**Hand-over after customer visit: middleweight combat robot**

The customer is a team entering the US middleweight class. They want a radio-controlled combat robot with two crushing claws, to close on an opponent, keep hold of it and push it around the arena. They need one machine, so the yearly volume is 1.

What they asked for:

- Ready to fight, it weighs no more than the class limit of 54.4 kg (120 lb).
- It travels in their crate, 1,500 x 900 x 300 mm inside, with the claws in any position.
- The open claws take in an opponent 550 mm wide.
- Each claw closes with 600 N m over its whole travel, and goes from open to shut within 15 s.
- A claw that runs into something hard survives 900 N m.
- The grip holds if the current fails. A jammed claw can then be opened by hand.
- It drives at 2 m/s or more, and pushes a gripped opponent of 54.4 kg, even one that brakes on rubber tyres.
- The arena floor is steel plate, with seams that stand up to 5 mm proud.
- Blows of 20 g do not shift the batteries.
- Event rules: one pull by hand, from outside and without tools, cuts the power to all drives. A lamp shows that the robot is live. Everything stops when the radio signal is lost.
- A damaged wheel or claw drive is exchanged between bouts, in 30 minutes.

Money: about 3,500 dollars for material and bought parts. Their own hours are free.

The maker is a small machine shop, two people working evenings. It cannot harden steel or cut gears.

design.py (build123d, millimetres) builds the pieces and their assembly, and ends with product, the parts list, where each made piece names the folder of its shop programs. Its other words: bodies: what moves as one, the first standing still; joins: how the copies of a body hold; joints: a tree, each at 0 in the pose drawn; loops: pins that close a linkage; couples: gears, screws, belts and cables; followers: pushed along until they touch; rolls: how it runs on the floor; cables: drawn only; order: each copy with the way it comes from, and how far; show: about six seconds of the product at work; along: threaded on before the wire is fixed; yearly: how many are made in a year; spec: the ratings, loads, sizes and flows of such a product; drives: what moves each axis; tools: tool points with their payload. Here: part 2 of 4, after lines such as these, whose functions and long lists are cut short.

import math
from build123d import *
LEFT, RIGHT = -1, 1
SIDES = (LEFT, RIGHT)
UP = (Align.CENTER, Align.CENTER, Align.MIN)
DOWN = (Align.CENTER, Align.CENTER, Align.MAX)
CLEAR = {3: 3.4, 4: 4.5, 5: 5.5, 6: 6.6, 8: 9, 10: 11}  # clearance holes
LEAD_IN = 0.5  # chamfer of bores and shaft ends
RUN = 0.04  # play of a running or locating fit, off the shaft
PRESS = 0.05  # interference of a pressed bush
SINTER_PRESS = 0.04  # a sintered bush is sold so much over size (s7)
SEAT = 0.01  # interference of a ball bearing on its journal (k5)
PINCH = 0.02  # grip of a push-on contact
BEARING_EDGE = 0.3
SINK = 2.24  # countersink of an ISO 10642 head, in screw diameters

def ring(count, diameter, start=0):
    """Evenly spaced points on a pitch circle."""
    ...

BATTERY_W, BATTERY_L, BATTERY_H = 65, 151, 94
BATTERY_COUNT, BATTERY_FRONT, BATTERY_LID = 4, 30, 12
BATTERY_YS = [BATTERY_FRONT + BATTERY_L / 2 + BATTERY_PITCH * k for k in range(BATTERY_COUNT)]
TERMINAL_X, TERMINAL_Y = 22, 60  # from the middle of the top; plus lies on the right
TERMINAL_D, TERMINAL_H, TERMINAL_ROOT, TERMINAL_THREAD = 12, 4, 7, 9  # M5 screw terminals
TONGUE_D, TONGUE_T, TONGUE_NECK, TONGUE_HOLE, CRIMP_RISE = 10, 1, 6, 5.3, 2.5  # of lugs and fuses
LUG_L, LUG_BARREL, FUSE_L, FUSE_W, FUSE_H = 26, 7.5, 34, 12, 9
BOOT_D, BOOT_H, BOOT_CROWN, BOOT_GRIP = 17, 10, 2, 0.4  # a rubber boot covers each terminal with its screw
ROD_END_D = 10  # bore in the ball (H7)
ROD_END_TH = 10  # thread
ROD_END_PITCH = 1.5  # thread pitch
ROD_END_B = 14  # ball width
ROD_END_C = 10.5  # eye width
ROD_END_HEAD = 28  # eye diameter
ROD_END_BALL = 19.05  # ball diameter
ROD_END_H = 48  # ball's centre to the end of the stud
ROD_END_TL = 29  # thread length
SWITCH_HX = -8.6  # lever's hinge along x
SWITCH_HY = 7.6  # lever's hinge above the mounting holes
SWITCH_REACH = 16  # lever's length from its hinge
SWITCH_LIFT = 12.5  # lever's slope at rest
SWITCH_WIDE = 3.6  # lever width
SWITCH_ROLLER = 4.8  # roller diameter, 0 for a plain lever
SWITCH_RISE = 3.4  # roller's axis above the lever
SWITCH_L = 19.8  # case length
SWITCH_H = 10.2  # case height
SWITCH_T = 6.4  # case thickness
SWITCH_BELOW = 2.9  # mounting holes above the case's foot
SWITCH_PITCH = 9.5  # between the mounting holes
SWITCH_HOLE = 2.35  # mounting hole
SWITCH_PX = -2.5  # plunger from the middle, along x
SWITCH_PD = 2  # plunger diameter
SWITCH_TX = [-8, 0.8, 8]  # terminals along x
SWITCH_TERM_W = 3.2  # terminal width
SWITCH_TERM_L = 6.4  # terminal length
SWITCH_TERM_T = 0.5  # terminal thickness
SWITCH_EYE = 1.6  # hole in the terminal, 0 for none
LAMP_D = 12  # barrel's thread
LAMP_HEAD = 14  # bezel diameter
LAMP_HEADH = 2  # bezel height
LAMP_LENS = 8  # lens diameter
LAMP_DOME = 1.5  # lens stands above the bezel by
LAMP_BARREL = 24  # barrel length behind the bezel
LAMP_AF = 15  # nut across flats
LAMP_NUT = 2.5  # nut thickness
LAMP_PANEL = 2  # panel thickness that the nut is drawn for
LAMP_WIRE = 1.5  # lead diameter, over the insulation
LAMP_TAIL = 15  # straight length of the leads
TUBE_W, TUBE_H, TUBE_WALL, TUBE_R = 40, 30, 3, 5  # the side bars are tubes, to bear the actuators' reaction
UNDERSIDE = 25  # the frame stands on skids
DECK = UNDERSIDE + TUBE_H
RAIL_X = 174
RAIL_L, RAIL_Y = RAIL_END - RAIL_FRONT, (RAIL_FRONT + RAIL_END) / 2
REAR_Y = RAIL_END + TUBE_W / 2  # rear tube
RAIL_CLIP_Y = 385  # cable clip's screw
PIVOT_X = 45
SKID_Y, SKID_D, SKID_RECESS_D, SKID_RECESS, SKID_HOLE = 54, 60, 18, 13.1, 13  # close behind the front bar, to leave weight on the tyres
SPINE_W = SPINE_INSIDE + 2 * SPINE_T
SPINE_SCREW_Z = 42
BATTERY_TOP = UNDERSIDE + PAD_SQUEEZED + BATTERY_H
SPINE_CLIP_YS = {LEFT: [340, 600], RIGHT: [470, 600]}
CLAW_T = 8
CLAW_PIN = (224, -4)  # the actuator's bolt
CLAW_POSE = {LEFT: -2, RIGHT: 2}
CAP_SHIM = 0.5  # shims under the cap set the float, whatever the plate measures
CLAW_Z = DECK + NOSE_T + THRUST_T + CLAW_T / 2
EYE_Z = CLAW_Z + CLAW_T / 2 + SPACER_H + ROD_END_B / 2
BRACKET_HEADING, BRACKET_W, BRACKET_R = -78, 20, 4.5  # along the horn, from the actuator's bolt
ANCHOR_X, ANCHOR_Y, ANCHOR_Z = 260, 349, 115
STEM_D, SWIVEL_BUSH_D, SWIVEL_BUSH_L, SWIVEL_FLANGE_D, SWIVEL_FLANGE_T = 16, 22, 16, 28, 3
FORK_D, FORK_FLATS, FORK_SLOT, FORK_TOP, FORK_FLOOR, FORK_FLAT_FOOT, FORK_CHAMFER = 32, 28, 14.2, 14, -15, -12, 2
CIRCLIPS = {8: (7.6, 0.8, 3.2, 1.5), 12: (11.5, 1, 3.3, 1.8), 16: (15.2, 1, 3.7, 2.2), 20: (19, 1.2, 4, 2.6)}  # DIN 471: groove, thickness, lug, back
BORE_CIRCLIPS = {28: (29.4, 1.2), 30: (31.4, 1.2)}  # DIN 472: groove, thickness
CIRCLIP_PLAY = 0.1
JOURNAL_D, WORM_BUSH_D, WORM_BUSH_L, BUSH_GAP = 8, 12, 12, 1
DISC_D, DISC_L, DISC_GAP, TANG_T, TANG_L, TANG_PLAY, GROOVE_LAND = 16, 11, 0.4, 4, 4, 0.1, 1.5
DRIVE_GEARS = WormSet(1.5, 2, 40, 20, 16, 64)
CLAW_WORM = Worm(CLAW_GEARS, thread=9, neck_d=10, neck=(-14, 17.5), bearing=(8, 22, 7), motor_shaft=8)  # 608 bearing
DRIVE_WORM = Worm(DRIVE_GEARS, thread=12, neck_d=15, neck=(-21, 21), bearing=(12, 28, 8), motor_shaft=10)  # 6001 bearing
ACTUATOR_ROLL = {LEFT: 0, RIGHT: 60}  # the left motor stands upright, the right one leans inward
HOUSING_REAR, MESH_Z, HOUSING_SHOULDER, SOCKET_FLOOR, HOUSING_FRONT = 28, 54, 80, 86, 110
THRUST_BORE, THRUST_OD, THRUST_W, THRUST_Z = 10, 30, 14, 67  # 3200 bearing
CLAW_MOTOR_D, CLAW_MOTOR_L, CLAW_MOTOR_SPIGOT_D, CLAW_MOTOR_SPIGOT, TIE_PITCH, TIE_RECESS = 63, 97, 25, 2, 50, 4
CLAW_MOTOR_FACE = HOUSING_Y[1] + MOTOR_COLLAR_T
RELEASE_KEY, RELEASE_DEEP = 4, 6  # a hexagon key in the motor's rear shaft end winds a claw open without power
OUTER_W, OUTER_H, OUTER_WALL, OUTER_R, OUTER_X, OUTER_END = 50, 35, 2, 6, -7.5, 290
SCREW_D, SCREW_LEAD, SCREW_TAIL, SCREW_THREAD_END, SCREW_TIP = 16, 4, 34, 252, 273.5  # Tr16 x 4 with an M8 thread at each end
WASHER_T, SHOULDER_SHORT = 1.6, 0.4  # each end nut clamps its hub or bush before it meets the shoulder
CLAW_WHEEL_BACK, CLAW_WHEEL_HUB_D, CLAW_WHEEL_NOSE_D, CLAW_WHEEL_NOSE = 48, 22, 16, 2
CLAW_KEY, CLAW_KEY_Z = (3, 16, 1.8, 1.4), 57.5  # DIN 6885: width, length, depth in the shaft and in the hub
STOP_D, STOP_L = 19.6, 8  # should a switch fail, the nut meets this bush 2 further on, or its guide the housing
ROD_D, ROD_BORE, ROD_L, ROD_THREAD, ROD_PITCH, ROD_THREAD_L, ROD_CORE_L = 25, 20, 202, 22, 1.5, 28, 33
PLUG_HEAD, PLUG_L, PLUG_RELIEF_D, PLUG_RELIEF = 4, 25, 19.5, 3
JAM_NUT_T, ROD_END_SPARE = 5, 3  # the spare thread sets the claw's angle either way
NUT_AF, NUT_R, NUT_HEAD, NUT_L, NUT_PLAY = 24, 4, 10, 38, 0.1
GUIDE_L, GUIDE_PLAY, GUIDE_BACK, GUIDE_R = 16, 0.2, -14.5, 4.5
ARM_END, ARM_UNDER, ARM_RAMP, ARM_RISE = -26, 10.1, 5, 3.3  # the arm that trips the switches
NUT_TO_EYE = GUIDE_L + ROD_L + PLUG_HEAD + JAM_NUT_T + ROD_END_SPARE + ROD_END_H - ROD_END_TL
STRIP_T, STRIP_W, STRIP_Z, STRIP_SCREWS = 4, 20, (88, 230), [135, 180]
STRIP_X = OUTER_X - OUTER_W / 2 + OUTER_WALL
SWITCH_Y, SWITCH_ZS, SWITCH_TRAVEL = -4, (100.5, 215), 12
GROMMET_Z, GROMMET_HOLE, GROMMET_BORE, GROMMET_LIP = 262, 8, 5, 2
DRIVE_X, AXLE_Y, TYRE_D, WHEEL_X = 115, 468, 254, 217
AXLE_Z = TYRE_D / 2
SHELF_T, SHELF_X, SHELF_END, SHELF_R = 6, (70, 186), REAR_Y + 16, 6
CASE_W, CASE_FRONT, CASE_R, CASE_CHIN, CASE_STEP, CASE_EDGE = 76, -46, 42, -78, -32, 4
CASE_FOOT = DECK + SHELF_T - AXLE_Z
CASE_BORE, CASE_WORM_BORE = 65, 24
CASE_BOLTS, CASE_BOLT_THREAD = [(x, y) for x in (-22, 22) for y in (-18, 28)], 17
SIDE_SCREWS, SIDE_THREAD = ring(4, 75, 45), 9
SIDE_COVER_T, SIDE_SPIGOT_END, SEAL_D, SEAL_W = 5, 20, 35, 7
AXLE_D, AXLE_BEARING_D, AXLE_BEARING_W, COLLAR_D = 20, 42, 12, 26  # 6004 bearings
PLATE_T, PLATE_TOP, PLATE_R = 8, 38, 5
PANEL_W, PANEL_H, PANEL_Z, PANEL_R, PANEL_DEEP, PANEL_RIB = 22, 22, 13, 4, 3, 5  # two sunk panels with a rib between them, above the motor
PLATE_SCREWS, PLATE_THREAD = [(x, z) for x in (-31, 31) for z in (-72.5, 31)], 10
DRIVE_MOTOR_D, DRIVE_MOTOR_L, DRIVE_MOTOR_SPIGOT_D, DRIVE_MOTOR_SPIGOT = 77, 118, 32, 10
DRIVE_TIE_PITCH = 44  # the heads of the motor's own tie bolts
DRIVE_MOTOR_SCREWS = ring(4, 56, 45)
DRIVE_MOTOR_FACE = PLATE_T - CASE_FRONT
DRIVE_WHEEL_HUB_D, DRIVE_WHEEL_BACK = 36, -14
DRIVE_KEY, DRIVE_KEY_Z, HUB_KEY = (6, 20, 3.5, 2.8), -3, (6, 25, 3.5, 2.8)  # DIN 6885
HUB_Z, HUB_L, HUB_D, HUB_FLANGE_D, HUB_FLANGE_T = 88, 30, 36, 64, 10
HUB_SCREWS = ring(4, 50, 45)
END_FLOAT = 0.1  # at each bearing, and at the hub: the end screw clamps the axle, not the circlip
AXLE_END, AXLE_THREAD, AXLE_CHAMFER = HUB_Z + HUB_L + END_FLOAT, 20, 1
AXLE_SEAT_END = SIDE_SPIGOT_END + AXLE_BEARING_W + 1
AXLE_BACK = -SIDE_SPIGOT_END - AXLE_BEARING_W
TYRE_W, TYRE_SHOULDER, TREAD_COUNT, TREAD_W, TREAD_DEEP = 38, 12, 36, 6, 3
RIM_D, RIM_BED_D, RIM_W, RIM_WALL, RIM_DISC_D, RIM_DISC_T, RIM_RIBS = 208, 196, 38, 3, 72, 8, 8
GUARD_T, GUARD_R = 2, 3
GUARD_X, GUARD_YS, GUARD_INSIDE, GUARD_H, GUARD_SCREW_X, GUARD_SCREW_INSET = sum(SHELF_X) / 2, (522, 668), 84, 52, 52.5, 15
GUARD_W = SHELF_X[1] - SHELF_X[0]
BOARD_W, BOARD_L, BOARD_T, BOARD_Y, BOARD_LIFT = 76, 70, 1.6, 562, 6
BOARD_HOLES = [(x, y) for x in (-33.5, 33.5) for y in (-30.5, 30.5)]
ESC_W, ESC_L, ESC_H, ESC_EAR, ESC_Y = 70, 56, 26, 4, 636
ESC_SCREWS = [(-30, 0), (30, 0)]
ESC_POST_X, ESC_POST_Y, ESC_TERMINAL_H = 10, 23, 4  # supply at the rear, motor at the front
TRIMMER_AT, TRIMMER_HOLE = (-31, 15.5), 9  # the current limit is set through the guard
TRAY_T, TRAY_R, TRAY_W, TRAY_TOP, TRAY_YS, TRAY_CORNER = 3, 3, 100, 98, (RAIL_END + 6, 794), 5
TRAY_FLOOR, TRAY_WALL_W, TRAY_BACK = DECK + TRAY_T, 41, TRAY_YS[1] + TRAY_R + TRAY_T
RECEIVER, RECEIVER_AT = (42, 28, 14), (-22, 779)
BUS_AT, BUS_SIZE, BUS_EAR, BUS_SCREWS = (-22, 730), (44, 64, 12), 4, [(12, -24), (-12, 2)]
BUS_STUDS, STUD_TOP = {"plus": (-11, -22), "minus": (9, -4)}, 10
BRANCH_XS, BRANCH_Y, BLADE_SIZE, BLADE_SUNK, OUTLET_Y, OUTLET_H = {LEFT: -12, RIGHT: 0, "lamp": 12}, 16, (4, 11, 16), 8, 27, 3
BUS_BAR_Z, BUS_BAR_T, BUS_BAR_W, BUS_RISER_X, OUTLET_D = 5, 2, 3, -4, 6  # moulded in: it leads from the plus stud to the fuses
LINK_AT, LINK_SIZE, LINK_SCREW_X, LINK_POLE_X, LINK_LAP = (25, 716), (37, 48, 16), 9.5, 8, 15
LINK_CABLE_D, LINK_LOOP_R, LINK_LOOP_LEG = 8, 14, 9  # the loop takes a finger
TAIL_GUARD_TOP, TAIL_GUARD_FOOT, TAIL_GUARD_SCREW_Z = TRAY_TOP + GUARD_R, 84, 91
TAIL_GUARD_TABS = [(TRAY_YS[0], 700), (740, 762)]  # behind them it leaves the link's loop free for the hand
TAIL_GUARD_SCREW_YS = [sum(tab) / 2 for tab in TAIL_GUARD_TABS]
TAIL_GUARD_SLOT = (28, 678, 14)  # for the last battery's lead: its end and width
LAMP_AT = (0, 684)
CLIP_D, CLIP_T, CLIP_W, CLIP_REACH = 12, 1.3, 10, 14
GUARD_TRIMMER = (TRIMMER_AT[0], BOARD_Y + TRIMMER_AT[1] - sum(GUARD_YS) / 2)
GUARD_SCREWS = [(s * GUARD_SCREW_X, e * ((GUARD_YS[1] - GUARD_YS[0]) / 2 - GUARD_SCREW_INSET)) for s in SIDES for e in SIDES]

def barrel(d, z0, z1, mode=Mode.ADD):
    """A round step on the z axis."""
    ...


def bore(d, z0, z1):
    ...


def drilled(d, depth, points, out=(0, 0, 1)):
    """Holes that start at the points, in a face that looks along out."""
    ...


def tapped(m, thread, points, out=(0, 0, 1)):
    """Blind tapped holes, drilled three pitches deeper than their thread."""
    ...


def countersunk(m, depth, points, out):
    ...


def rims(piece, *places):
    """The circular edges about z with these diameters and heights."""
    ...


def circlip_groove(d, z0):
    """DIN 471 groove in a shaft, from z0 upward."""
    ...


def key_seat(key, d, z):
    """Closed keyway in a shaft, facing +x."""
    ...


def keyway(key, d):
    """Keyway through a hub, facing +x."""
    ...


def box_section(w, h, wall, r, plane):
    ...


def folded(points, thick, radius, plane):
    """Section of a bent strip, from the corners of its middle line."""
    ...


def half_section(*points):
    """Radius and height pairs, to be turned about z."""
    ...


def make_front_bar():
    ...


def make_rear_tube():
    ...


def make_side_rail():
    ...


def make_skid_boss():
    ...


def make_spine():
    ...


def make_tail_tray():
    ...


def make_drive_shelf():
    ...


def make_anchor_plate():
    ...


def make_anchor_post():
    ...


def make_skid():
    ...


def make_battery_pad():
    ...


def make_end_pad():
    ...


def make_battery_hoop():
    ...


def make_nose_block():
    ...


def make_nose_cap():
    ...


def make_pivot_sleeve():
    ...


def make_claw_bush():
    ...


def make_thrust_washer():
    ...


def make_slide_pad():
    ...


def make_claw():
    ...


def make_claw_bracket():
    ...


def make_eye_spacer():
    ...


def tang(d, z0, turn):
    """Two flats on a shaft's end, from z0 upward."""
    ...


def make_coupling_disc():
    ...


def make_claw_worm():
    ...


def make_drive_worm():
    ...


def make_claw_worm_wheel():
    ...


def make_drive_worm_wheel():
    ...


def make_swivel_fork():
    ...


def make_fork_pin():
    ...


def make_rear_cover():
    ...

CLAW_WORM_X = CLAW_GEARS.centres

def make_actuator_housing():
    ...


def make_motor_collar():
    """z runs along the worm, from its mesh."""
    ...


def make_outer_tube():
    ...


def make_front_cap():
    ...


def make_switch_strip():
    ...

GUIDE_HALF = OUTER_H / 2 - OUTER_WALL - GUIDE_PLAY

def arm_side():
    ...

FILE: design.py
def make_nut_guide():
    with BuildPart() as guide:
        with BuildSketch() as plan:
            with Locations(((GUIDE_BACK + GUIDE_HALF) / 2, 0)):
                Rectangle(GUIDE_HALF - GUIDE_BACK, 2 * GUIDE_HALF)
            fillet(plan.vertices().group_by(Axis.X)[-1], GUIDE_R)
        extrude(amount=GUIDE_L)
        extrude(arm_side(), GUIDE_BACK - ARM_END, dir=(1, 0, 0))
        with BuildSketch():
            RectangleRounded(NUT_AF + NUT_PLAY, NUT_AF + NUT_PLAY, NUT_R)
        extrude(amount=NUT_HEAD, mode=Mode.SUBTRACT)
        bore(ROD_THREAD + 2 * NUT_PLAY, 0, GUIDE_L)
    return guide.part


def make_rod():
    with BuildPart() as rod:
        barrel(ROD_D, 0, ROD_L)
        chamfer(rod.edges().filter_by(GeomType.CIRCLE), 0.3)
        bore(ROD_BORE, 0, ROD_L)
        for z, way in ((0, -1), (ROD_L, 1)):  # M22 x 1.5 for the nut and the plug
            drilled(ROD_THREAD - ROD_PITCH, ROD_CORE_L, [(0, 0, z)], (0, 0, way))
            drilled(ROD_THREAD, ROD_THREAD_L, [(0, 0, z)], (0, 0, way))
    return rod.part


def make_rod_plug():
    with BuildPart() as plug:
        barrel(ROD_D, 0, PLUG_HEAD)
        barrel(PLUG_RELIEF_D, -PLUG_RELIEF, 0)
        barrel(ROD_THREAD, -PLUG_L, -PLUG_RELIEF)
        chamfer(rims(plug, (ROD_THREAD, -PLUG_L), (ROD_D, PLUG_HEAD)), 1)
        bore(ROD_END_D, -PLUG_L, PLUG_HEAD)
    return plug.part


def make_stop_bush():
    with BuildPart() as bush:
        barrel(STOP_D, 0, STOP_L)
        chamfer(bush.edges().filter_by(GeomType.CIRCLE), LEAD_IN)
        bore(THRUST_BORE, 0, STOP_L)
    return bush.part


# ======== Wheel drive
DRIVE_WORM_Z = -DRIVE_GEARS.centres
WORM_GROOVE_D, WORM_CLIP_T = BORE_CIRCLIPS[DRIVE_WORM.bearing_d]
CASE_REGISTER = CASE_FRONT + DRIVE_MOTOR_SPIGOT - PLATE_T + 1


def case_side():
    with BuildSketch(Plane.YZ) as side:
        Polygon((CASE_FRONT, CASE_CHIN), (CASE_STEP, CASE_CHIN), (CASE_STEP, CASE_FOOT), (CASE_R, CASE_FOOT), (CASE_R, CASE_R), (CASE_FRONT, CASE_R), align=None)
        fillet(side.vertices().sort_by_distance((CASE_R, CASE_R))[0], CASE_R)
        fillet([side.vertices().sort_by_distance(p)[0] for p in ((CASE_FRONT, CASE_R), (CASE_R, CASE_FOOT))], CASE_EDGE)
    return side.sketch


def make_gear_case():
    mouth = [(0, CASE_FRONT, DRIVE_WORM_Z)]
    with BuildPart() as case:
        extrude(case_side(), CASE_W / 2, both=True)
        drilled(CASE_BORE, CASE_W, [(CASE_W / 2, 0, 0)], (1, 0, 0))  # H7: both side covers in one bore
        chamfer(case.edges().filter_by(GeomType.CIRCLE).filter_by(lambda e: abs(2 * e.radius - CASE_BORE) < 0.01), LEAD_IN)
        drilled(CASE_WORM_BORE, -DRIVE_WORM.seat_mouth - CASE_FRONT, mouth, (0, -1, 0))
        drilled(WORM_BUSH_D, -DRIVE_WORM.seat_floor - CASE_FRONT, mouth, (0, -1, 0))  # H7
        drilled(DRIVE_WORM.bearing_d, -DRIVE_WORM.shoulder - CASE_FRONT, mouth, (0, -1, 0))  # H7, in line with the bush
        drilled(WORM_GROOVE_D, WORM_CLIP_T + CIRCLIP_PLAY, [(0, -DRIVE_WORM.groove, DRIVE_WORM_Z)], (0, 1, 0))
        drilled(DRIVE_MOTOR_SPIGOT_D, CASE_REGISTER - CASE_FRONT, mouth, (0, -1, 0))
        chamfer(case.edges().filter_by(GeomType.CIRCLE).filter_by(lambda e: (e.arc_center - Vector(0, CASE_REGISTER, DRIVE_WORM_Z)).length < 0.01).sort_by(SortBy.RADIUS)[0], LEAD_IN)
        for s in SIDES:
            tapped(4, SIDE_THREAD, [(s * CASE_W / 2, *p) for p in SIDE_SCREWS], (s, 0, 0))
        tapped(5, PLATE_THREAD, [(x, CASE_FRONT, z) for x, z in PLATE_SCREWS if z > 0], (0, -1, 0))
        drilled(5, CASE_STEP - CASE_FRONT, [(x, CASE_FRONT, z) for x, z in PLATE_SCREWS if z < 0], (0, -1, 0))
        tapped(8, CASE_BOLT_THREAD, [(*p, CASE_FOOT) for p in CASE_BOLTS], (0, 0, -1))
    return case.part


PLATE_BORE = DRIVE_MOTOR_SPIGOT_D + 0.1


def plate_panel(side):
    with BuildSketch(Plane.XY.offset(PLATE_T)) as panel:
        with Locations((side * (PANEL_RIB + PANEL_W) / 2, PANEL_Z)):
            RectangleRounded(PANEL_W, PANEL_H, PANEL_R)
    return panel.sketch


def make_motor_plate():
    """z runs toward the motor, from the gear case's front; y is up."""
    with BuildPart() as plate:
        with BuildSketch():
            with Locations((0, (PLATE_TOP + CASE_CHIN) / 2)):
                RectangleRounded(CASE_W, PLATE_TOP - CASE_CHIN, PLATE_R)
            with Locations((0, DRIVE_WORM_Z)):
                Circle(PLATE_BORE / 2, mode=Mode.SUBTRACT)
        extrude(amount=PLATE_T)
        for s in SIDES:
            extrude(plate_panel(s), -PANEL_DEEP, mode=Mode.SUBTRACT)
        drilled(CLEAR[5], PLATE_T, [(*p, PLATE_T) for p in PLATE_SCREWS])
        countersunk(5, PLATE_T, [(x, y + DRIVE_WORM_Z, 0) for x, y in DRIVE_MOTOR_SCREWS], (0, 0, -1))
    return plate.part


SIDE_COVER_FACE = CASE_W / 2 + SIDE_COVER_T


def make_side_cover():
    with BuildPart() as cover:
        barrel(2 * CASE_R, CASE_W / 2, SIDE_COVER_FACE)
        barrel(CASE_BORE - RUN, SIDE_SPIGOT_END, CASE_W / 2)
        bore(AXLE_BEARING_D, SIDE_SPIGOT_END, SIDE_SPIGOT_END + AXLE_BEARING_W + END_FLOAT)  # H7
        bore(SEAL_D, SIDE_SPIGOT_END, SIDE_COVER_FACE)  # H8
        chamfer(rims(cover, (2 * CASE_R, SIDE_COVER_FACE), (SEAL_D, SIDE_COVER_FACE), (CASE_BORE - RUN, SIDE_SPIGOT_END), (AXLE_BEARING_D, SIDE_SPIGOT_END)), LEAD_IN)
        drilled(CLEAR[4], SIDE_COVER_T, [(*p, SIDE_COVER_FACE) for p in SIDE_SCREWS])
    return cover.part


HUB_KEY_Z = HUB_Z + HUB_L / 2
AXLE_GROOVE = HUB_Z - CIRCLIPS[AXLE_D][1] - CIRCLIP_PLAY


def make_axle():
    with BuildPart() as axle:
        barrel(AXLE_D + SEAT, AXLE_BACK, AXLE_SEAT_END)  # k5 under the bearings and the worm wheel
        barrel(AXLE_D - RUN, AXLE_SEAT_END, AXLE_END)
        barrel(COLLAR_D, DRIVE_GEARS.face / 2, SIDE_SPIGOT_END)
        chamfer(rims(axle, (AXLE_D + SEAT, AXLE_BACK), (AXLE_D - RUN, AXLE_END)), AXLE_CHAMFER)
        circlip_groove(AXLE_D, AXLE_GROOVE)
        key_seat(DRIVE_KEY, AXLE_D, DRIVE_KEY_Z)
        key_seat(HUB_KEY, AXLE_D, HUB_KEY_Z)
        tapped(8, AXLE_THREAD, [(0, 0, AXLE_END)])
    return axle.part


AXLE_SPACER_BORE = AXLE_D + 0.1


def make_axle_spacer():
    with BuildPart() as spacer:
        barrel(COLLAR_D, -SIDE_SPIGOT_END, DRIVE_WHEEL_BACK)
        bore(AXLE_SPACER_BORE, -SIDE_SPIGOT_END, DRIVE_WHEEL_BACK)
    return spacer.part


def make_wheel_hub():
    with BuildPart() as hub:
        barrel(HUB_FLANGE_D, 0, HUB_FLANGE_T)
        barrel(HUB_D - 0.1, 0, HUB_L)
        bore(AXLE_D, 0, HUB_L)  # H7
        chamfer(rims(hub, (HUB_FLANGE_D, 0), (HUB_D - 0.1, HUB_L), (AXLE_D, 0)), LEAD_IN)
        keyway(HUB_KEY, AXLE_D)
        drilled(6, HUB_FLANGE_T, [(*p, HUB_FLANGE_T) for p in HUB_SCREWS])
    return hub.part


# ======== Guards and board
def make_controller_guard():
    wall, top, foot = (GUARD_INSIDE + GUARD_T) / 2, GUARD_H + GUARD_T / 2, GUARD_T / 2
    line = [(-GUARD_W / 2, foot), (-wall, foot), (-wall, top), (wall, top), (wall, foot), (GUARD_W / 2, foot)]
    with BuildPart() as guard:
        extrude(folded(line, GUARD_T, GUARD_R, Plane.XZ), (GUARD_YS[1] - GUARD_YS[0]) / 2, both=True)
        drilled(CLEAR[4], GUARD_T, [(*p, GUARD_T) for p in GUARD_SCREWS])
        drilled(TRIMMER_HOLE, GUARD_T, [(*GUARD_TRIMMER, GUARD_H + GUARD_T)])
    return guard.part


LAMP_HOLE = LAMP_D + 0.2


def tail_guard_top():
    front, rear, (slot_x, slot_y, slot_w) = TRAY_YS[0], TAIL_GUARD_TABS[-1][1], TAIL_GUARD_SLOT
    edge = TRAY_W / 2 - GUARD_R
    with BuildSketch() as top:
        Polygon((-edge, front), (edge, front), (edge, rear), (0, rear), (0, TRAY_BACK), (-edge, TRAY_BACK), align=None)
        fillet(top.vertices().filter_by(lambda v: v.Y > rear + 1 or abs(v.X) < 1), TRAY_CORNER)
        with Locations((slot_x, front)):
            SlotCenterToCenter(2 * (slot_y - front), slot_w, rotation=90, mode=Mode.SUBTRACT)
        with Locations(LAMP_AT):
            Circle(LAMP_HOLE / 2, mode=Mode.SUBTRACT)
    return top.sketch


def make_tail_guard():
    leg, top = (TRAY_W + GUARD_T) / 2, TAIL_GUARD_TOP + GUARD_T / 2
    with BuildPart() as guard:
        extrude(Pos(0, 0, TAIL_GUARD_TOP) * tail_guard_top(), GUARD_T, dir=(0, 0, 1))
        for s in SIDES:
            line = [(s * leg, TAIL_GUARD_FOOT), (s * leg, top), (s * (leg - 3 * GUARD_R), top)]
            for front, rear in TAIL_GUARD_TABS:
                extrude(folded(line, GUARD_T, GUARD_R, Plane.XZ.offset(-front)), rear - front, dir=(0, 1, 0))
        drilled(CLEAR[4], 2 * TRAY_W, [(TRAY_W, y, TAIL_GUARD_SCREW_Z) for y in TAIL_GUARD_SCREW_YS], (1, 0, 0))
    return guard.part


BOARD_R, BOARD_HOLE = 2, 3.2


def make_claw_board():
    with BuildPart() as board:
        with BuildSketch():
            RectangleRounded(BOARD_W, BOARD_L, BOARD_R)
            with Locations(*BOARD_HOLES):
                Circle(BOARD_HOLE / 2, mode=Mode.SUBTRACT)
        extrude(amount=BOARD_T)
    return board.part


# ======== Standard parts
HEXAGON_KEY = {2: 1.5, 3: 2.5, 4: 3, 5: 4, 6: 5, 8: 6, 10: 8}
SOCKET_HEAD = {2: 3.8, 3: 5.5, 4: 7, 5: 8.5, 6: 10, 8: 13, 10: 16}
BUTTON_HEAD = {3: (5.7, 1.65, 2), 4: (7.6, 2.2, 2.5), 5: (9.5, 2.75, 3), 6: (10.5, 3.3, 4), 10: (17.5, 5.5, 6)}  # diameter, height, key


def hexagon(across, z):
    with BuildSketch(Plane.XY.offset(z)) as shape:
        RegularPolygon(across / 2, 6, major_radius=False)
    return shape.sketch


def make_socket_screw(m, length):
    with BuildPart() as screw:
        barrel(m, -length, 0)
        barrel(SOCKET_HEAD[m], 0, m)
        chamfer(rims(screw, (SOCKET_HEAD[m], m), (m, -length)), 0.1 * m)
        extrude(hexagon(HEXAGON_KEY[m], m), -0.55 * m, mode=Mode.SUBTRACT)
    return screw.part


def make_button_screw(m, length):
    head, high, key = BUTTON_HEAD[m]
    with BuildPart() as screw:
        revolve(half_section((0, -length), (m / 2, -length), (m / 2, 0), (head / 2, 0), (head / 2, 0.15 * high), (0.42 * head, 0.55 * high), (0.24 * head, high), (0, high)))
        extrude(hexagon(key, high), -0.6 * high, mode=Mode.SUBTRACT)
    return screw.part


def make_countersunk_screw(m, length):
    with BuildPart() as screw:
        revolve(half_section((0, -length), (m / 2, -length), (m / 2, (1 - SINK) * m / 2), (SINK * m / 2, 0), (0, 0)))
        extrude(hexagon(0.6 * m, 0), -0.45 * m, mode=Mode.SUBTRACT)
    return screw.part


def make_nut(m, across, high, collar=0):
    with BuildPart() as nut:
        extrude(hexagon(across, 0), high)
        if collar:
            barrel(0.9 * across, high, high + collar)
        bore(m, 0, high + collar)
    return nut.part


def make_ring(inside, outside, length):
    """A washer, shim, spacer, plain bush or bearing ring."""
    with BuildPart() as piece:
        barrel(outside, 0, length)
        bore(inside, 0, length)
    return piece.part


def make_shim(inside, outside):
    """DIN 988: the bore is D12 and the outside d12."""
    return make_ring(inside + 0.1, outside - 0.1, CAP_SHIM)


def make_worm_bush():
    with BuildPart() as bush:
        barrel(WORM_BUSH_D + SINTER_PRESS, 0, WORM_BUSH_L)
        bore(JOURNAL_D, 0, WORM_BUSH_L)
        chamfer(bush.edges().filter_by(GeomType.CIRCLE), 0.4)
    return bush.part


def make_bearing(inside, outside, width):
    """Inner ring, and outer ring with balls and seals."""
    shoulder = inside + 0.32 * (outside - inside)
    with BuildPart() as outer:
        barrel(outside, 0, width)
        bore(shoulder + 0.1, 0, width)
        for z in (0, width - 0.3):
            bore(outside - 0.28 * (outside - inside), z, z + 0.3)
        chamfer(rims(outer, (outside, 0), (outside, width)), BEARING_EDGE)
    with BuildPart() as inner:
        add(make_ring(inside, shoulder, width))
        chamfer(rims(inner, (inside, 0), (inside, width)), BEARING_EDGE)
    return inner.part, outer.part


def make_flanged_bush():
    with BuildPart() as bush:
        barrel(SWIVEL_FLANGE_D, 0, SWIVEL_FLANGE_T)
        barrel(SWIVEL_BUSH_D + SINTER_PRESS, SWIVEL_FLANGE_T - SWIVEL_BUSH_L, 0)
        bore(STEM_D, -SWIVEL_BUSH_L, SWIVEL_FLANGE_T)
    return bush.part


def make_shaft_circlip(d):
    groove, thick, lug, back = CIRCLIPS[d]
    with BuildPart() as clip:
        with BuildSketch():
            with Locations((0, 0.2 * back)):
                Circle(groove / 2 + 0.8 * back)
            Rectangle(3 * lug, groove / 2 + lug, align=(Align.CENTER, Align.MAX))
            Circle(groove / 2 + lug, mode=Mode.INTERSECT)
            Circle(groove / 2, mode=Mode.SUBTRACT)
            Rectangle(0.9 * lug, d, align=(Align.CENTER, Align.MAX), mode=Mode.SUBTRACT)
        extrude(amount=thick)
    return clip.part


def make_bore_circlip(d):
    groove, thick = BORE_CIRCLIPS[d]
    with BuildPart() as clip:
        with BuildSketch():
            Circle(groove / 2)
            with Locations((0, -0.6)):
                Circle(groove / 2 - 2.4, mode=Mode.SUBTRACT)
            with Locations((0, -groove / 2 + 2.4)):
                Rectangle(13, 4.8)
            Circle(groove / 2, mode=Mode.INTERSECT)
            Rectangle(5.5, d, align=(Align.CENTER, Align.MAX), mode=Mode.SUBTRACT)
        extrude(amount=thick)
    return clip.part


def make_key(key):
    with BuildPart() as piece:
        with BuildSketch():
            SlotOverall(key[1], key[0])
        extrude(amount=key[0])
    return piece.part


def make_lip_seal(inside, outside, width):
    """The air side lies on z = 0."""
    r, big = inside / 2, outside / 2
    with BuildPart() as seal:
        revolve(half_section((r + 0.22 * width, 0), (big, 0), (big, width), (big - 0.22 * width, width), (big - 0.22 * width, 0.3 * width),
                             (r + 0.35 * width, 0.3 * width), (r + 0.35 * width, 0.95 * width), (r + 0.2 * width, 0.95 * width), (r - 0.1, 0.72 * width)))
    return seal.part


def make_blanking_seal():
    with BuildPart() as seal:
        barrel(SEAL_D, 0, SEAL_W)
        bore(SEAL_D - 4, 2, SEAL_W)
    return seal.part


def make_tube_plug():
    with BuildPart() as plug:
        with BuildSketch():
            RectangleRounded(TUBE_W, TUBE_H, TUBE_R)
        extrude(amount=5)
        fillet(plug.faces().sort_by(Axis.Z)[-1].edges(), 2)
        extrude(box_section(TUBE_W - 2 * TUBE_WALL + PRESS, TUBE_H - 2 * TUBE_WALL + PRESS, 1.5, TUBE_R - TUBE_WALL + PRESS / 2, Plane.XY), -13)
    return plug.part


def make_grommet(hole, inside, panel, inner_lip=GROMMET_LIP):
    with BuildPart() as grommet:
        barrel(hole + 2 * GROMMET_LIP, 0, 1.8)
        barrel(hole, -panel, 0)
        barrel(hole + 2 * inner_lip, -panel - 1.8, -panel)
        fillet(rims(grommet, (hole + 2 * GROMMET_LIP, 1.8), (hole + 2 * inner_lip, -panel - 1.8)), 0.7)
        bore(inside, -panel - 1.8, 1.8)
    return grommet.part


def make_cable_clip():
    """The screw stands at the origin; the cables run along y."""
    with BuildPart() as clip:
        with BuildSketch(Plane.XZ):
            with Locations((-CLIP_REACH, CLIP_D / 2 + CLIP_T)):
                Circle(CLIP_D / 2 + CLIP_T)
            with Locations((-CLIP_REACH, 0)):
                Rectangle(CLIP_REACH + CLIP_W / 2, 2 * CLIP_T, align=Align.MIN)
            with Locations((-CLIP_REACH, CLIP_D / 2 + CLIP_T)):
                Circle(CLIP_D / 2, mode=Mode.SUBTRACT)
        extrude(amount=CLIP_W / 2, both=True)
        bore(CLEAR[3], 0, 2 * CLIP_T)
    return clip.part


# ======== Bought units
def make_rod_end_body():
    with BuildPart() as body:
        with Locations(Location((0, 0, 0), (90, 0, 0))):
            Cylinder(ROD_END_HEAD / 2, ROD_END_C)
        fillet(body.edges().filter_by(GeomType.CIRCLE), ROD_END_C * 0.15)
        with BuildSketch(Plane.XZ):  # half of the neck and stud, turned about z
            with BuildLine():
                Polyline((0, -ROD_END_BALL / 4 - ROD_END_HEAD / 4), (ROD_END_TH * 0.58, -ROD_END_BALL / 4 - ROD_END_HEAD / 4), (ROD_END_TH * 0.56, -ROD_END_HEAD / 2 - ROD_END_PITCH), (ROD_END_TH / 2, ROD_END_TL - ROD_END_H), (ROD_END_TH / 2, ROD_END_PITCH - ROD_END_H), (ROD_END_TH / 2 - ROD_END_PITCH * 0.7, -ROD_END_H), (0, -ROD_END_H), close=True)
            make_face()
        revolve(axis=Axis.Z)
        with Locations(Location((0, ROD_END_C / 2, 0), (90, 0, 0)), Location((0, -ROD_END_C / 2, 0), (90, 0, 0))):
            Cylinder(ROD_END_BALL * 0.35 + ROD_END_HEAD * 0.15, ROD_END_C * 0.1, mode=Mode.SUBTRACT)  # the race lies a little below the eye's faces
        Sphere(ROD_END_BALL / 2 + 0.03, mode=Mode.SUBTRACT)
    return body.part


def make_rod_end_ball():
    with BuildPart() as ball:
        Sphere(ROD_END_BALL / 2)
        Box(ROD_END_BALL, ROD_END_B, ROD_END_BALL, mode=Mode.INTERSECT)
        with Locations(Location((0, 0, 0), (90, 0, 0))):
            Cylinder(ROD_END_D / 2, ROD_END_B, mode=Mode.SUBTRACT)
    return ball.part


STOP_END = SCREW_THREAD_END + STOP_L


def make_lead_screw():
    with BuildPart() as screw:
        barrel(8, SCREW_TAIL, SCREW_TIP)
        barrel(THRUST_BORE, CLAW_WHEEL_BACK + SHOULDER_SHORT, THRUST_Z + THRUST_W)
        barrel(SCREW_D, THRUST_Z + THRUST_W, SCREW_THREAD_END)
        barrel(THRUST_BORE - RUN, SCREW_THREAD_END, STOP_END - SHOULDER_SHORT)
        chamfer(rims(screw, (8, SCREW_TAIL), (8, SCREW_TIP)), LEAD_IN)
        key_seat(CLAW_KEY, THRUST_BORE, CLAW_KEY_Z)
    return screw.part


def make_lead_nut():
    with BuildPart() as nut:
        with BuildSketch():
            RectangleRounded(NUT_AF, NUT_AF, NUT_R)
        extrude(amount=NUT_HEAD)
        barrel(ROD_THREAD, NUT_HEAD, NUT_L)
        bore(SCREW_D + 0.1, 0, NUT_L)
    return nut.part


MOTOR_SHIELD, MOTOR_END_CAP, MOTOR_LEAD_Z, MOTOR_GLAND_D, MOTOR_GLAND_L = 7, 22, 16, 11, 6


def motor_can(d, length, spigot_d, spigot, shaft, crown):
    """The face lies on z = 0 and the shaft points down; the lead leaves toward +y."""
    with BuildPart() as can:
        barrel(d, 0, length)
        fillet(rims(can, (d, length)), crown)
        for z in (MOTOR_SHIELD, length - MOTOR_END_CAP):  # joints of can and end shields
            bore(d, z, z + 0.8)
            barrel(d - 1.2, z, z + 0.8)
        barrel(0.38 * d, length, length + 4)  # rear bearing
        chamfer(rims(can, (0.38 * d, length + 4)), 2)
        barrel(spigot_d - RUN, -spigot, 0)
        with Locations(Plane((0, d / 2 - 2, MOTOR_LEAD_Z), z_dir=(0, 1, 0))):
            Cylinder(MOTOR_GLAND_D / 2, MOTOR_GLAND_L + 2, align=UP)
        bore(0.62 * d + 1, 14, length - 14)  # between the magnets
        bore(shaft + 0.06, -spigot, length - 2)
    return can.part


def motor_rotor(d, length, size, face, release=False):
    root, end = size.motor_tang - face, length + 3 if release else length - 3
    with BuildPart() as rotor:
        barrel(size.motor_shaft, root - TANG_L, end)
        chamfer(rims(rotor, (size.motor_shaft, root - TANG_L)), LEAD_IN)
        tang(size.motor_shaft, root - TANG_L, 90)
        barrel(0.62 * d, 14.2, length - 34)  # armature
        barrel(0.35 * d, length - 34, length - 14.2)  # commutator
        if release:
            extrude(hexagon(RELEASE_KEY, end), -RELEASE_DEEP, mode=Mode.SUBTRACT)
    return rotor.part


def make_claw_motor():
    with BuildPart() as motor:
        add(motor_can(CLAW_MOTOR_D, CLAW_MOTOR_L, CLAW_MOTOR_SPIGOT_D, CLAW_MOTOR_SPIGOT, CLAW_WORM.motor_shaft, 5))
        bore(CLAW_WORM.motor_shaft + 0.06, 0, CLAW_MOTOR_L + 4)  # the shaft's rear end lies open
        tie_bolts = [(0, s * TIE_PITCH / 2, CLAW_MOTOR_L) for s in SIDES]
        drilled(CLEAR[5], CLAW_MOTOR_L, tie_bolts)
        drilled(10, TIE_RECESS, tie_bolts)
    return motor.part


def make_drive_motor():
    with BuildPart() as motor:
        add(motor_can(DRIVE_MOTOR_D, DRIVE_MOTOR_L, DRIVE_MOTOR_SPIGOT_D, DRIVE_MOTOR_SPIGOT, DRIVE_WORM.motor_shaft, 14))
        drilled(5, 11, [(*p, 0) for p in DRIVE_MOTOR_SCREWS], (0, 0, -1))
        drilled(DRIVE_WORM.motor_shaft + 2, 1.5, [(0, 0, DRIVE_MOTOR_L + 4)])  # dimple in the bearing's cap
        with Locations(*[(*p, DRIVE_MOTOR_L - 2) for p in ring(2, DRIVE_TIE_PITCH, 90)]):
            Cylinder(5, 2, align=UP, mode=Mode.SUBTRACT)
            Cylinder(4, 3, align=UP)  # slotted heads of its tie bolts
            with Locations((0, 0, 3)):
                Box(8, 1.2, 1.4, align=DOWN, mode=Mode.SUBTRACT)
    return motor.part


def make_switch_case():
    top = SWITCH_H - SWITCH_BELOW
    with BuildPart() as case:
        with Locations((0, top - SWITCH_H / 2, SWITCH_T / 2)):
            Box(SWITCH_L, SWITCH_H, SWITCH_T)
        chamfer(case.edges().filter_by(Axis.Z), 0.4)
        with Locations((-SWITCH_PITCH / 2, 0, SWITCH_T / 2), (SWITCH_PITCH / 2, 0, SWITCH_T / 2)):
            Cylinder(SWITCH_HOLE / 2, SWITCH_T, mode=Mode.SUBTRACT)
        with Locations((SWITCH_PX, top - 1.4, SWITCH_T / 2)):
            Box(SWITCH_PD + 0.9, 2.8, SWITCH_PD + 0.1, mode=Mode.SUBTRACT)  # the plunger's guide
        with Locations((SWITCH_HX, SWITCH_HY, SWITCH_T / 2)):
            Cylinder(0.65, SWITCH_WIDE + 0.2, mode=Mode.SUBTRACT)  # groove for the lever's hinge
        with BuildSketch(Plane.XY.offset(SWITCH_T - 1.2)):
            with Locations((0, top - SWITCH_H / 2)):
                Rectangle(SWITCH_L, SWITCH_H)
                Rectangle(SWITCH_L - 0.4, SWITCH_H - 0.4, mode=Mode.SUBTRACT)
        extrude(amount=0.15, mode=Mode.SUBTRACT)  # joint of case and cover
    return case.part


def make_switch_lever():
    under = (SWITCH_PX - SWITCH_HX) * math.tan(math.radians(SWITCH_LIFT)) + SWITCH_HY  # the lever's height over the plunger
    foot = SWITCH_H - SWITCH_BELOW - 1
    with BuildPart() as lever:
        with Locations(Location((SWITCH_HX, SWITCH_HY, SWITCH_T / 2), (0, 0, SWITCH_LIFT))):
            Cylinder(0.6, SWITCH_WIDE)  # rolled end, the hinge
            with Locations((SWITCH_REACH / 2, 0, 0)):
                Box(SWITCH_REACH, 0.3, SWITCH_WIDE)
            if SWITCH_ROLLER:
                with Locations((SWITCH_REACH, SWITCH_RISE / 2 + 0.3, SWITCH_WIDE / 2 - 0.15), (SWITCH_REACH, SWITCH_RISE / 2 + 0.3, 0.15 - SWITCH_WIDE / 2)):
                    Box(2, SWITCH_RISE + 0.9, 0.3)  # ears
                with Locations((SWITCH_REACH, SWITCH_RISE, 0)):
                    Cylinder(SWITCH_ROLLER / 2, SWITCH_WIDE - 0.6)
                    Cylinder(0.6, SWITCH_WIDE + 0.4)
        with Locations(Location((SWITCH_PX, (under - 0.1 + foot) / 2, SWITCH_T / 2), (90, 0, 0))):
            Cylinder(SWITCH_PD / 2, under - 0.1 - foot)  # the plunger, which follows the lever
    return lever.part


def make_switch_terminals():
    with BuildPart() as tabs:
        with Locations(*[(x, -SWITCH_BELOW - SWITCH_TERM_L / 2, SWITCH_T / 2) for x in SWITCH_TX]):
            Box(SWITCH_TERM_T, SWITCH_TERM_L, SWITCH_TERM_W)
        if SWITCH_EYE:
            with Locations(*[Location((x, -SWITCH_BELOW - SWITCH_TERM_L + 2.2, SWITCH_T / 2), (0, 90, 0)) for x in SWITCH_TX]):
                Cylinder(SWITCH_EYE / 2, 2, mode=Mode.SUBTRACT)
    return tabs.part


def make_tyre():
    with BuildPart() as tyre:
        barrel(TYRE_D, -TYRE_W / 2, TYRE_W / 2)
        fillet(tyre.edges().filter_by(GeomType.CIRCLE), TYRE_SHOULDER)
        bore(RIM_BED_D, -TYRE_W / 2, TYRE_W / 2)
        for z in (-TYRE_W / 2, TYRE_W / 2 - RIM_WALL):
            bore(RIM_D, z, z + RIM_WALL)
        for s in SIDES:  # staggered tread on both shoulders
            with PolarLocations(TYRE_D / 2 - TREAD_DEEP, TREAD_COUNT, 90 * (s + 2) / TREAD_COUNT):
                with Locations(Location((0, 0, 3 * s), (0, -20 * s, 0))):
                    Box(20, TREAD_W, TYRE_W / 2, align=(Align.MIN, Align.CENTER, Align.MIN if s > 0 else Align.MAX), mode=Mode.SUBTRACT)
    return tyre.part


def make_rim():
    with BuildPart() as rim:
        barrel(RIM_BED_D, -RIM_W / 2, RIM_W / 2)
        for z in (-RIM_W / 2, RIM_W / 2 - RIM_WALL):
            barrel(RIM_D, z, z + RIM_WALL)
        bore(RIM_BED_D - 2 * RIM_WALL, -RIM_W / 2, RIM_W / 2)
        barrel(RIM_BED_D - RIM_WALL, -RIM_WALL / 2, RIM_WALL / 2)
        with PolarLocations(RIM_DISC_D / 2 - 1, RIM_RIBS):
            Box((RIM_BED_D - RIM_DISC_D) / 2, RIM_WALL, 0.6 * RIM_W, align=(Align.MIN, Align.CENTER, Align.CENTER))
        barrel(RIM_DISC_D, -RIM_DISC_T / 2, RIM_DISC_T / 2)
        bore(HUB_D, -RIM_W, RIM_W)
        drilled(CLEAR[6], RIM_DISC_T, [(*p, RIM_DISC_T / 2) for p in HUB_SCREWS])
    return rim.part

def make_battery():
    with BuildPart() as battery:
        with BuildSketch():
            RectangleRounded(BATTERY_W, BATTERY_L, 3)
        extrude(amount=BATTERY_H)
        fillet(battery.faces().sort_by(Axis.Z)[-1].edges(), 1)
        extrude(box_section(BATTERY_W + 1, BATTERY_L + 1, 1, 3.5, Plane.XY.offset(BATTERY_H - BATTERY_LID)), 1, mode=Mode.SUBTRACT)  # joint of case and lid
        with Locations((0, -12, BATTERY_H)):
            Box(42, 100, 0.5, align=DOWN, mode=Mode.SUBTRACT)  # vent cover
        drilled(TERMINAL_D, TERMINAL_ROOT, [(s * TERMINAL_X, TERMINAL_Y, BATTERY_H) for s in SIDES])
    return battery.part


def make_battery_terminal():
    with BuildPart() as terminal:
        barrel(TERMINAL_D, -TERMINAL_ROOT, TERMINAL_H)
        drilled(5, TERMINAL_THREAD, [(0, 0, TERMINAL_H)])
    return terminal.part


def ring_tongue():
    """It lies on its terminal at the origin; the lead leaves toward +y."""
    barrel(TONGUE_D, 0, TONGUE_T)
    Box(TONGUE_NECK, BOOT_D / 2 + 2, TONGUE_T, align=(Align.CENTER, Align.MIN, Align.MIN))
    bore(TONGUE_HOLE, 0, TONGUE_T)


def make_ring_lug():
    with BuildPart() as lug:
        ring_tongue()
        with Locations(Plane((0, LUG_L, CRIMP_RISE), z_dir=(0, 1, 0))):
            Cylinder(LUG_BARREL / 2, LUG_L - BOOT_D / 2, align=DOWN)  # insulated barrel
    return lug.part


def make_battery_fuse():
    with BuildPart() as fuse:
        with Locations((0, FUSE_L, CRIMP_RISE)):
            Box(FUSE_W, FUSE_L - BOOT_D / 2, FUSE_H, align=(Align.CENTER, Align.MAX, Align.CENTER))  # moulded body, with the lead crimped in
        fillet(fuse.edges().filter_by(Axis.Y), 2)
        ring_tongue()
    return fuse.part


def make_terminal_boot():
    with BuildPart() as boot:
        barrel(BOOT_D, 0, BOOT_H)
        fillet(rims(boot, (BOOT_D, BOOT_H)), BOOT_CROWN)
        bore(TERMINAL_D - BOOT_GRIP, 0, BOOT_H - BOOT_CROWN)
        Box(TONGUE_NECK + 0.2, BOOT_D, TERMINAL_H + TONGUE_T + 0.1, align=(Align.CENTER, Align.MIN, Align.MIN), mode=Mode.SUBTRACT)
    return boot.part


def make_speed_controller():
    with BuildPart() as unit:
        with BuildSketch():
            RectangleRounded(ESC_W, ESC_L, 4)
        extrude(amount=ESC_H)
        with Locations(*[(x, y, ESC_EAR) for x, y in ESC_SCREWS]):
            Box(12, 12, ESC_H, align=UP, mode=Mode.SUBTRACT)
        drilled(CLEAR[4], ESC_EAR, [(*p, ESC_EAR) for p in ESC_SCREWS])
        with Locations((0, 0, ESC_H)):
            Box(36, 36, 10, align=UP)  # fan
            Cylinder(16.5, 10, align=UP, mode=Mode.SUBTRACT)
            Cylinder(7, 9, align=UP)
            with PolarLocations(11, 7):
                Box(9, 1, 8, align=UP)
        with Locations(*[(s * ESC_POST_X, e * ESC_POST_Y, ESC_H) for s in SIDES for e in SIDES]):
            Cylinder(3.5, ESC_TERMINAL_H, align=UP)  # screw terminals
    return unit.part


def make_receiver():
    with BuildPart() as unit:
        Box(*RECEIVER, align=UP)
        fillet(unit.edges().filter_by(Axis.Z), 2)
    return unit.part


def make_bus_bar():
    (x, y), edge = BUS_STUDS["plus"], BRANCH_Y - BLADE_SIZE[1] / 2
    with BuildPart() as bar:
        with BuildSketch(Plane.XY.offset(BUS_BAR_Z)):
            with Locations((x, y)):
                Circle(BUS_RISER_X - x)
            with Locations((BUS_RISER_X, y)):
                Rectangle(2 * BUS_BAR_W, edge - y, align=(Align.CENTER, Align.MIN))
            with Locations((0, edge)):
                Rectangle(BRANCH_XS["lamp"] - BRANCH_XS[LEFT] + BLADE_SIZE[0], BUS_BAR_W, align=(Align.CENTER, Align.MAX))
        extrude(amount=BUS_BAR_T)
    return bar.part


def make_branch_terminal():
    """The screw terminal behind a fuse."""
    with BuildPart() as terminal:
        barrel(OUTLET_D, BUS_BAR_Z, BUS_SIZE[2] + OUTLET_H)
        with Locations((0, 0, BUS_BAR_Z)):
            Box(BLADE_SIZE[0], OUTLET_Y - BRANCH_Y - BLADE_SIZE[1] / 2, BUS_BAR_T, align=(Align.CENTER, Align.MAX, Align.MIN))
    return terminal.part


def make_stud():
    """M6, with its nut."""
    with BuildPart() as stud:
        extrude(hexagon(10, 0), 6)
        barrel(6, BUS_BAR_Z + BUS_BAR_T - BUS_SIZE[2], STUD_TOP)
    return stud.part


def make_distribution_block():
    top, bar, terminal, stud = BUS_SIZE[2], make_bus_bar(), make_branch_terminal(), make_stud()
    with BuildPart() as block:
        Box(*BUS_SIZE, align=UP)
        fillet(block.edges().filter_by(Axis.Z), 3)
        drilled(CLEAR[4], top, [(*p, top) for p in BUS_SCREWS])
        drilled(8, top - BUS_EAR, [(*p, top) for p in BUS_SCREWS])
        with Locations(*[(x, BRANCH_Y, top) for x in BRANCH_XS.values()]):
            Box(BLADE_SIZE[0] - PINCH, BLADE_SIZE[1], BLADE_SUNK, align=DOWN, mode=Mode.SUBTRACT)
        add(bar, mode=Mode.SUBTRACT)
        with Locations(*[(x, OUTLET_Y) for x in BRANCH_XS.values()]):
            add(terminal, mode=Mode.SUBTRACT)
        with Locations(*[(*p, top) for p in BUS_STUDS.values()]):
            add(stud, mode=Mode.SUBTRACT)
    return block.part


def make_blade_fuse():
    with BuildPart() as fuse:
        Box(*BLADE_SIZE, align=UP)  # body and blades as one
    return fuse.part


def make_link_socket():
    wide, long, high = LINK_SIZE
    with BuildPart() as socket:
        Box(wide, long, high, align=UP)
        fillet(socket.edges().filter_by(Axis.Y), 2)
        with Locations((0, long / 2, high / 2)):
            Box(wide - 5, LINK_LAP, high - 6, align=(Align.CENTER, Align.MAX, Align.CENTER), mode=Mode.SUBTRACT)
        drilled(CLEAR[3], high, [(s * LINK_SCREW_X, 0, high) for s in SIDES])
    return socket.part


def make_link_plug():
    """Its two poles are joined by a loop of heavy cable, by which it is pulled."""
    wide, long, high = LINK_SIZE
    with BuildPart() as plug:
        Box(wide, long - LINK_LAP, high, align=(Align.CENTER, Align.MIN, Align.CENTER))
        fillet(plug.edges().filter_by(Axis.Y), 2)
        Box(wide - 5, LINK_LAP, high - 6 + PINCH, align=(Align.CENTER, Align.MAX, Align.CENTER))
        with Locations(*[Plane((s * LINK_LOOP_R, long - LINK_LAP, 0), z_dir=(0, 1, 0)) for s in SIDES]):
            Cylinder(LINK_CABLE_D / 2, LINK_LOOP_LEG, align=UP)
        with Locations((0, long - LINK_LAP + LINK_LOOP_LEG)):
            Torus(LINK_LOOP_R, LINK_CABLE_D / 2, major_angle=180, align=(Align.CENTER, Align.MIN, Align.CENTER))
    return plug.part


def make_lamp_bezel():
    with BuildPart() as bezel:
        Cylinder(LAMP_HEAD / 2, LAMP_HEADH, align=(Align.CENTER, Align.CENTER, Align.MIN))
        chamfer(bezel.edges().group_by(Axis.Z)[-1], 0.35 * LAMP_HEADH)
        Cylinder(LAMP_D / 2, LAMP_BARREL, align=(Align.CENTER, Align.CENTER, Align.MAX))
        chamfer(bezel.edges().group_by(Axis.Z)[0], 0.4)
        with Locations((0, 0, LAMP_HEADH)):
            Cylinder(LAMP_LENS / 2, LAMP_HEADH + 2, align=(Align.CENTER, Align.CENTER, Align.MAX), mode=Mode.SUBTRACT)
    return bezel.part


def make_lamp_lens():
    with BuildPart() as lens:
        with Locations((0, 0, -2)):
            Cylinder(LAMP_LENS / 2 - 0.03, LAMP_HEADH + LAMP_DOME + 2, align=(Align.CENTER, Align.CENTER, Align.MIN))
        fillet(lens.edges().group_by(Axis.Z)[-1], 0.95 * LAMP_DOME)
    return lens.part


def make_lamp_nut():
    with BuildPart() as nut:
        with BuildSketch(Plane.XY.offset(-LAMP_PANEL - LAMP_NUT)):
            RegularPolygon(LAMP_AF / 2, 6, major_radius=False)
            Circle(LAMP_D / 2 + 0.03, mode=Mode.SUBTRACT)
        extrude(amount=LAMP_NUT)
    return nut.part


def make_lamp_leads():
    with BuildPart() as leads:
        with Locations((-LAMP_D / 5, 0, -LAMP_BARREL), (LAMP_D / 5, 0, -LAMP_BARREL)):
            Cylinder(LAMP_WIRE / 2, LAMP_TAIL, align=(Align.CENTER, Align.CENTER, Align.MAX))
    return leads.part


# ======== Where things stand
FLIP = Rot(180, 0, 0)
FORWARD = Rot(90, 0, 0)  # z to the front, y up


def facing(point, out):
    return Plane(point, z_dir=out).location


def claw_plan(side, turn=None):
    turn = CLAW_POSE[side] if turn is None else turn
    return Location((side * PIVOT_X, 0, CLAW_Z), (0, 0, -side * turn))


def eye(side, turn=None):
    return (claw_plan(side, turn) * Pos(side * CLAW_PIN[0], CLAW_PIN[1], EYE_Z - CLAW_Z)).position


def anchor(side):
    return Vector(side * ANCHOR_X, ANCHOR_Y, ANCHOR_Z)


def span(side, turn=None):
    return (eye(side, turn) - anchor(side)).length


def fork_at(side):
    way = eye(side) - anchor(side)
    return Location(anchor(side), (0, 0, math.degrees(math.atan2(way.X, -way.Y))))


def pin_at(side):
    """The pin's head lies on the side of the wheel."""
    return fork_at(side) * Rot(0, side * 90, 0) * Pos(0, 0, -FORK_FLATS / 2)


def cover_at(side):
    return fork_at(side) * Rot(90 + math.degrees(math.asin((ANCHOR_Z - EYE_Z) / span(side))), 0, 0)


def actuator_at(side):
    return cover_at(side) * Rot(0, 0, ACTUATOR_ROLL[side])


def nut_at(side):
    return actuator_at(side) * Pos(0, 0, span(side) - NUT_TO_EYE)


def claw_worm_at(side):
    return actuator_at(side) * Plane((CLAW_WORM_X, 0, MESH_Z), x_dir=(0, 0, -1), z_dir=(0, 1, 0)).location


def claw_motor_at(side):
    """Both motors' leads leave on the side of the rail."""
    return claw_worm_at(side) * Location((0, 0, CLAW_MOTOR_FACE), (0, 0, 90 - 90 * side))


def switch_at(side, end):
    """Each switch's roller lies toward its own end of the stroke."""
    way = 1 if end else -1
    return actuator_at(side) * Plane((STRIP_X + STRIP_T + end * SWITCH_T, SWITCH_Y, SWITCH_ZS[end]), x_dir=(0, 0, way), z_dir=(-way, 0, 0)).location


def bracket_at(side):
    return claw_plan(side) * Location((side * CLAW_PIN[0], CLAW_PIN[1], CLAW_T / 2), (0, 0, side * (BRACKET_HEADING + 90) - 90))


def case_at(side):
    return Pos(side * DRIVE_X, AXLE_Y, AXLE_Z)


def axle_at(side, way=1):
    """z runs outboard (inboard with way = -1), x down."""
    return case_at(side) * Plane(x_dir=(0, 0, -1), z_dir=(side * way, 0, 0), origin=(0, 0, 0)).location


def plate_at(side):
    return case_at(side) * Pos(0, CASE_FRONT, 0) * FORWARD


def drive_worm_at(side):
    return case_at(side) * Pos(0, 0, DRIVE_WORM_Z) * FORWARD


def drive_motor_at(side):
    return drive_worm_at(side) * Pos(0, 0, DRIVE_MOTOR_FACE) * Rot(0, 0, -side * 90)


def terminal_at(side, k):
    """The leads leave rearward, but for the two that come in from the battery in front."""
    return Location((side * TERMINAL_X, BATTERY_YS[k] + TERMINAL_Y, BATTERY_TOP), (0, 0, 180 if side == LEFT and k % 2 else 0))


def on_bus(x, y, z=0):
    return BUS_AT[0] + x, BUS_AT[1] + y, TRAY_FLOOR + BUS_SIZE[2] + z


def key_at(key, d, z):
    return Plane((d / 2 - key[2], 0, z), x_dir=(0, 0, 1), z_dir=(1, 0, 0)).location


def either_hand(side):
    """A flat piece that is turned over for the left side."""
    return Rot(0, 90 - 90 * side, 0)


SHELF_TOP = DECK + SHELF_T
WHEEL_Z = WHEEL_X - DRIVE_X
LAMP_PLACE = Pos(*LAMP_AT, TAIL_GUARD_TOP + GUARD_T)
CLIPS = [
    *[Location((s * RAIL_X, RAIL_CLIP_Y, DECK), (0, 0, 90 - 90 * s)) for s in SIDES],
    *[Plane((s * SPINE_W / 2, y, SPINE_SCREW_Z), x_dir=(0, 0, -1), z_dir=(s, 0, 0)).location for s in SIDES for y in SPINE_CLIP_YS[s]],
]
BATTERIES = range(BATTERY_COUNT)

if __name__ == "__main__":
    front_bar, rear_tube, side_rail, spine = make_front_bar(), make_rear_tube(), make_side_rail(), make_spine()
    drive_shelf, anchor_plate, anchor_post, skid, tube_plug = make_drive_shelf(), make_anchor_plate(), make_anchor_post(), make_skid(), make_tube_plug()
    battery, battery_pad, battery_hoop, end_pad = make_battery(), make_battery_pad(), make_battery_hoop(), make_end_pad()
    battery_terminal, ring_lug, battery_fuse, boot = make_battery_terminal(), make_ring_lug(), make_battery_fuse(), make_terminal_boot()
    nose_block, nose_cap, pivot_sleeve, thrust_washer = make_nose_block(), make_nose_cap(), make_pivot_sleeve(), make_thrust_washer()
    claw, claw_bush, claw_bracket, eye_spacer = make_claw(), make_claw_bush(), make_claw_bracket(), make_eye_spacer()
    swivel_bush, swivel_fork, fork_pin = make_flanged_bush(), make_swivel_fork(), make_fork_pin()
    housing, rear_cover, outer_tube, front_cap = make_actuator_housing(), make_rear_cover(), make_outer_tube(), make_front_cap()
    switch_strip, switch_case, switch_lever, grommet = make_switch_strip(), make_switch_case(), make_switch_lever(), make_grommet(GROMMET_HOLE, GROMMET_BORE, OUTER_WALL)
    lead_screw, lead_nut, nut_guide, stop_bush = make_lead_screw(), make_lead_nut(), make_nut_guide(), make_stop_bush()
    rod, rod_plug, rod_end, rod_end_ball = make_rod(), make_rod_plug(), make_rod_end_body(), make_rod_end_ball()
    claw_motor, claw_worm, claw_worm_wheel = make_claw_motor(), make_claw_worm(), make_claw_worm_wheel()
    claw_rotor = motor_rotor(CLAW_MOTOR_D, CLAW_MOTOR_L, CLAW_WORM, CLAW_MOTOR_FACE, release=True)
    drive_motor, drive_worm, drive_worm_wheel = make_drive_motor(), make_drive_worm(), make_drive_worm_wheel()
    drive_rotor = motor_rotor(DRIVE_MOTOR_D, DRIVE_MOTOR_L, DRIVE_WORM, DRIVE_MOTOR_FACE)
    gear_case, motor_plate, side_cover, axle, axle_spacer = make_gear_case(), make_motor_plate(), make_side_cover(), make_axle(), make_axle_spacer()
    wheel_hub, rim, tyre = make_wheel_hub(), make_rim(), make_tyre()
    controller_guard, tail_guard, claw_board, speed_controller = make_controller_guard(), make_tail_guard(), make_claw_board(), make_speed_controller()
    inner_6004, outer_6004 = make_bearing(AXLE_D, AXLE_BEARING_D, AXLE_BEARING_W)
    inner_3200, outer_3200 = make_bearing(THRUST_BORE, THRUST_OD, THRUST_W)
    inner_608, outer_608 = make_bearing(*CLAW_WORM.bearing)
    inner_6001, outer_6001 = make_bearing(*DRIVE_WORM.bearing)
    coupling_disc, motor_collar, slide_pad, blade_fuse = make_coupling_disc(), make_motor_collar(), make_slide_pad(), make_blade_fuse()
    worm_bush, thin_nut, lock_nut, screw_washer = make_worm_bush(), make_nut(ROD_END_D, 16, JAM_NUT_T), make_nut(8, 13, 6.8, 2.4), make_ring(8.4, 16, WASHER_T)
    socket = {size: make_socket_screw(*size) for size in [(2, 10), (3, 12), (4, 8), (4, 12), (5, 16), (5, 110), (6, 20), (8, 20), (10, 25)]}
    button = {size: make_button_screw(*size) for size in [(3, 6), (3, 20), (4, 6), (4, 8), (4, 10), (5, 8), (5, 16), (6, 16), (6, 25), (10, 40), (10, 45)]}
    sunk = {size: make_countersunk_screw(*size) for size in [(3, 12), (5, 16)]}
    circlip = {d: make_shaft_circlip(d) for d in CIRCLIPS}
    cable_clip, board_spacer, wheel_washer = make_cable_clip(), make_ring(3.2, 6, BOARD_LIFT), make_ring(6.4, 12, 1.6)

    assembly = Compound(children=[
        Pos(0, 0, DECK) * front_bar,  # Front bar-1
        Pos(0, REAR_Y, UNDERSIDE + TUBE_H / 2) * rear_tube,  # Rear tube-1
        *[Location((s * RAIL_X, RAIL_Y, UNDERSIDE + TUBE_H / 2), (0, 0, 90)) * side_rail for s in SIDES],  # Side rail
        *[Pos(s * RAIL_X, SKID_Y, UNDERSIDE) * make_skid_boss() for s in SIDES],  # Skid boss
        Pos() * spine,  # Spine-1
        Pos() * make_tail_tray(),  # Tail tray-1
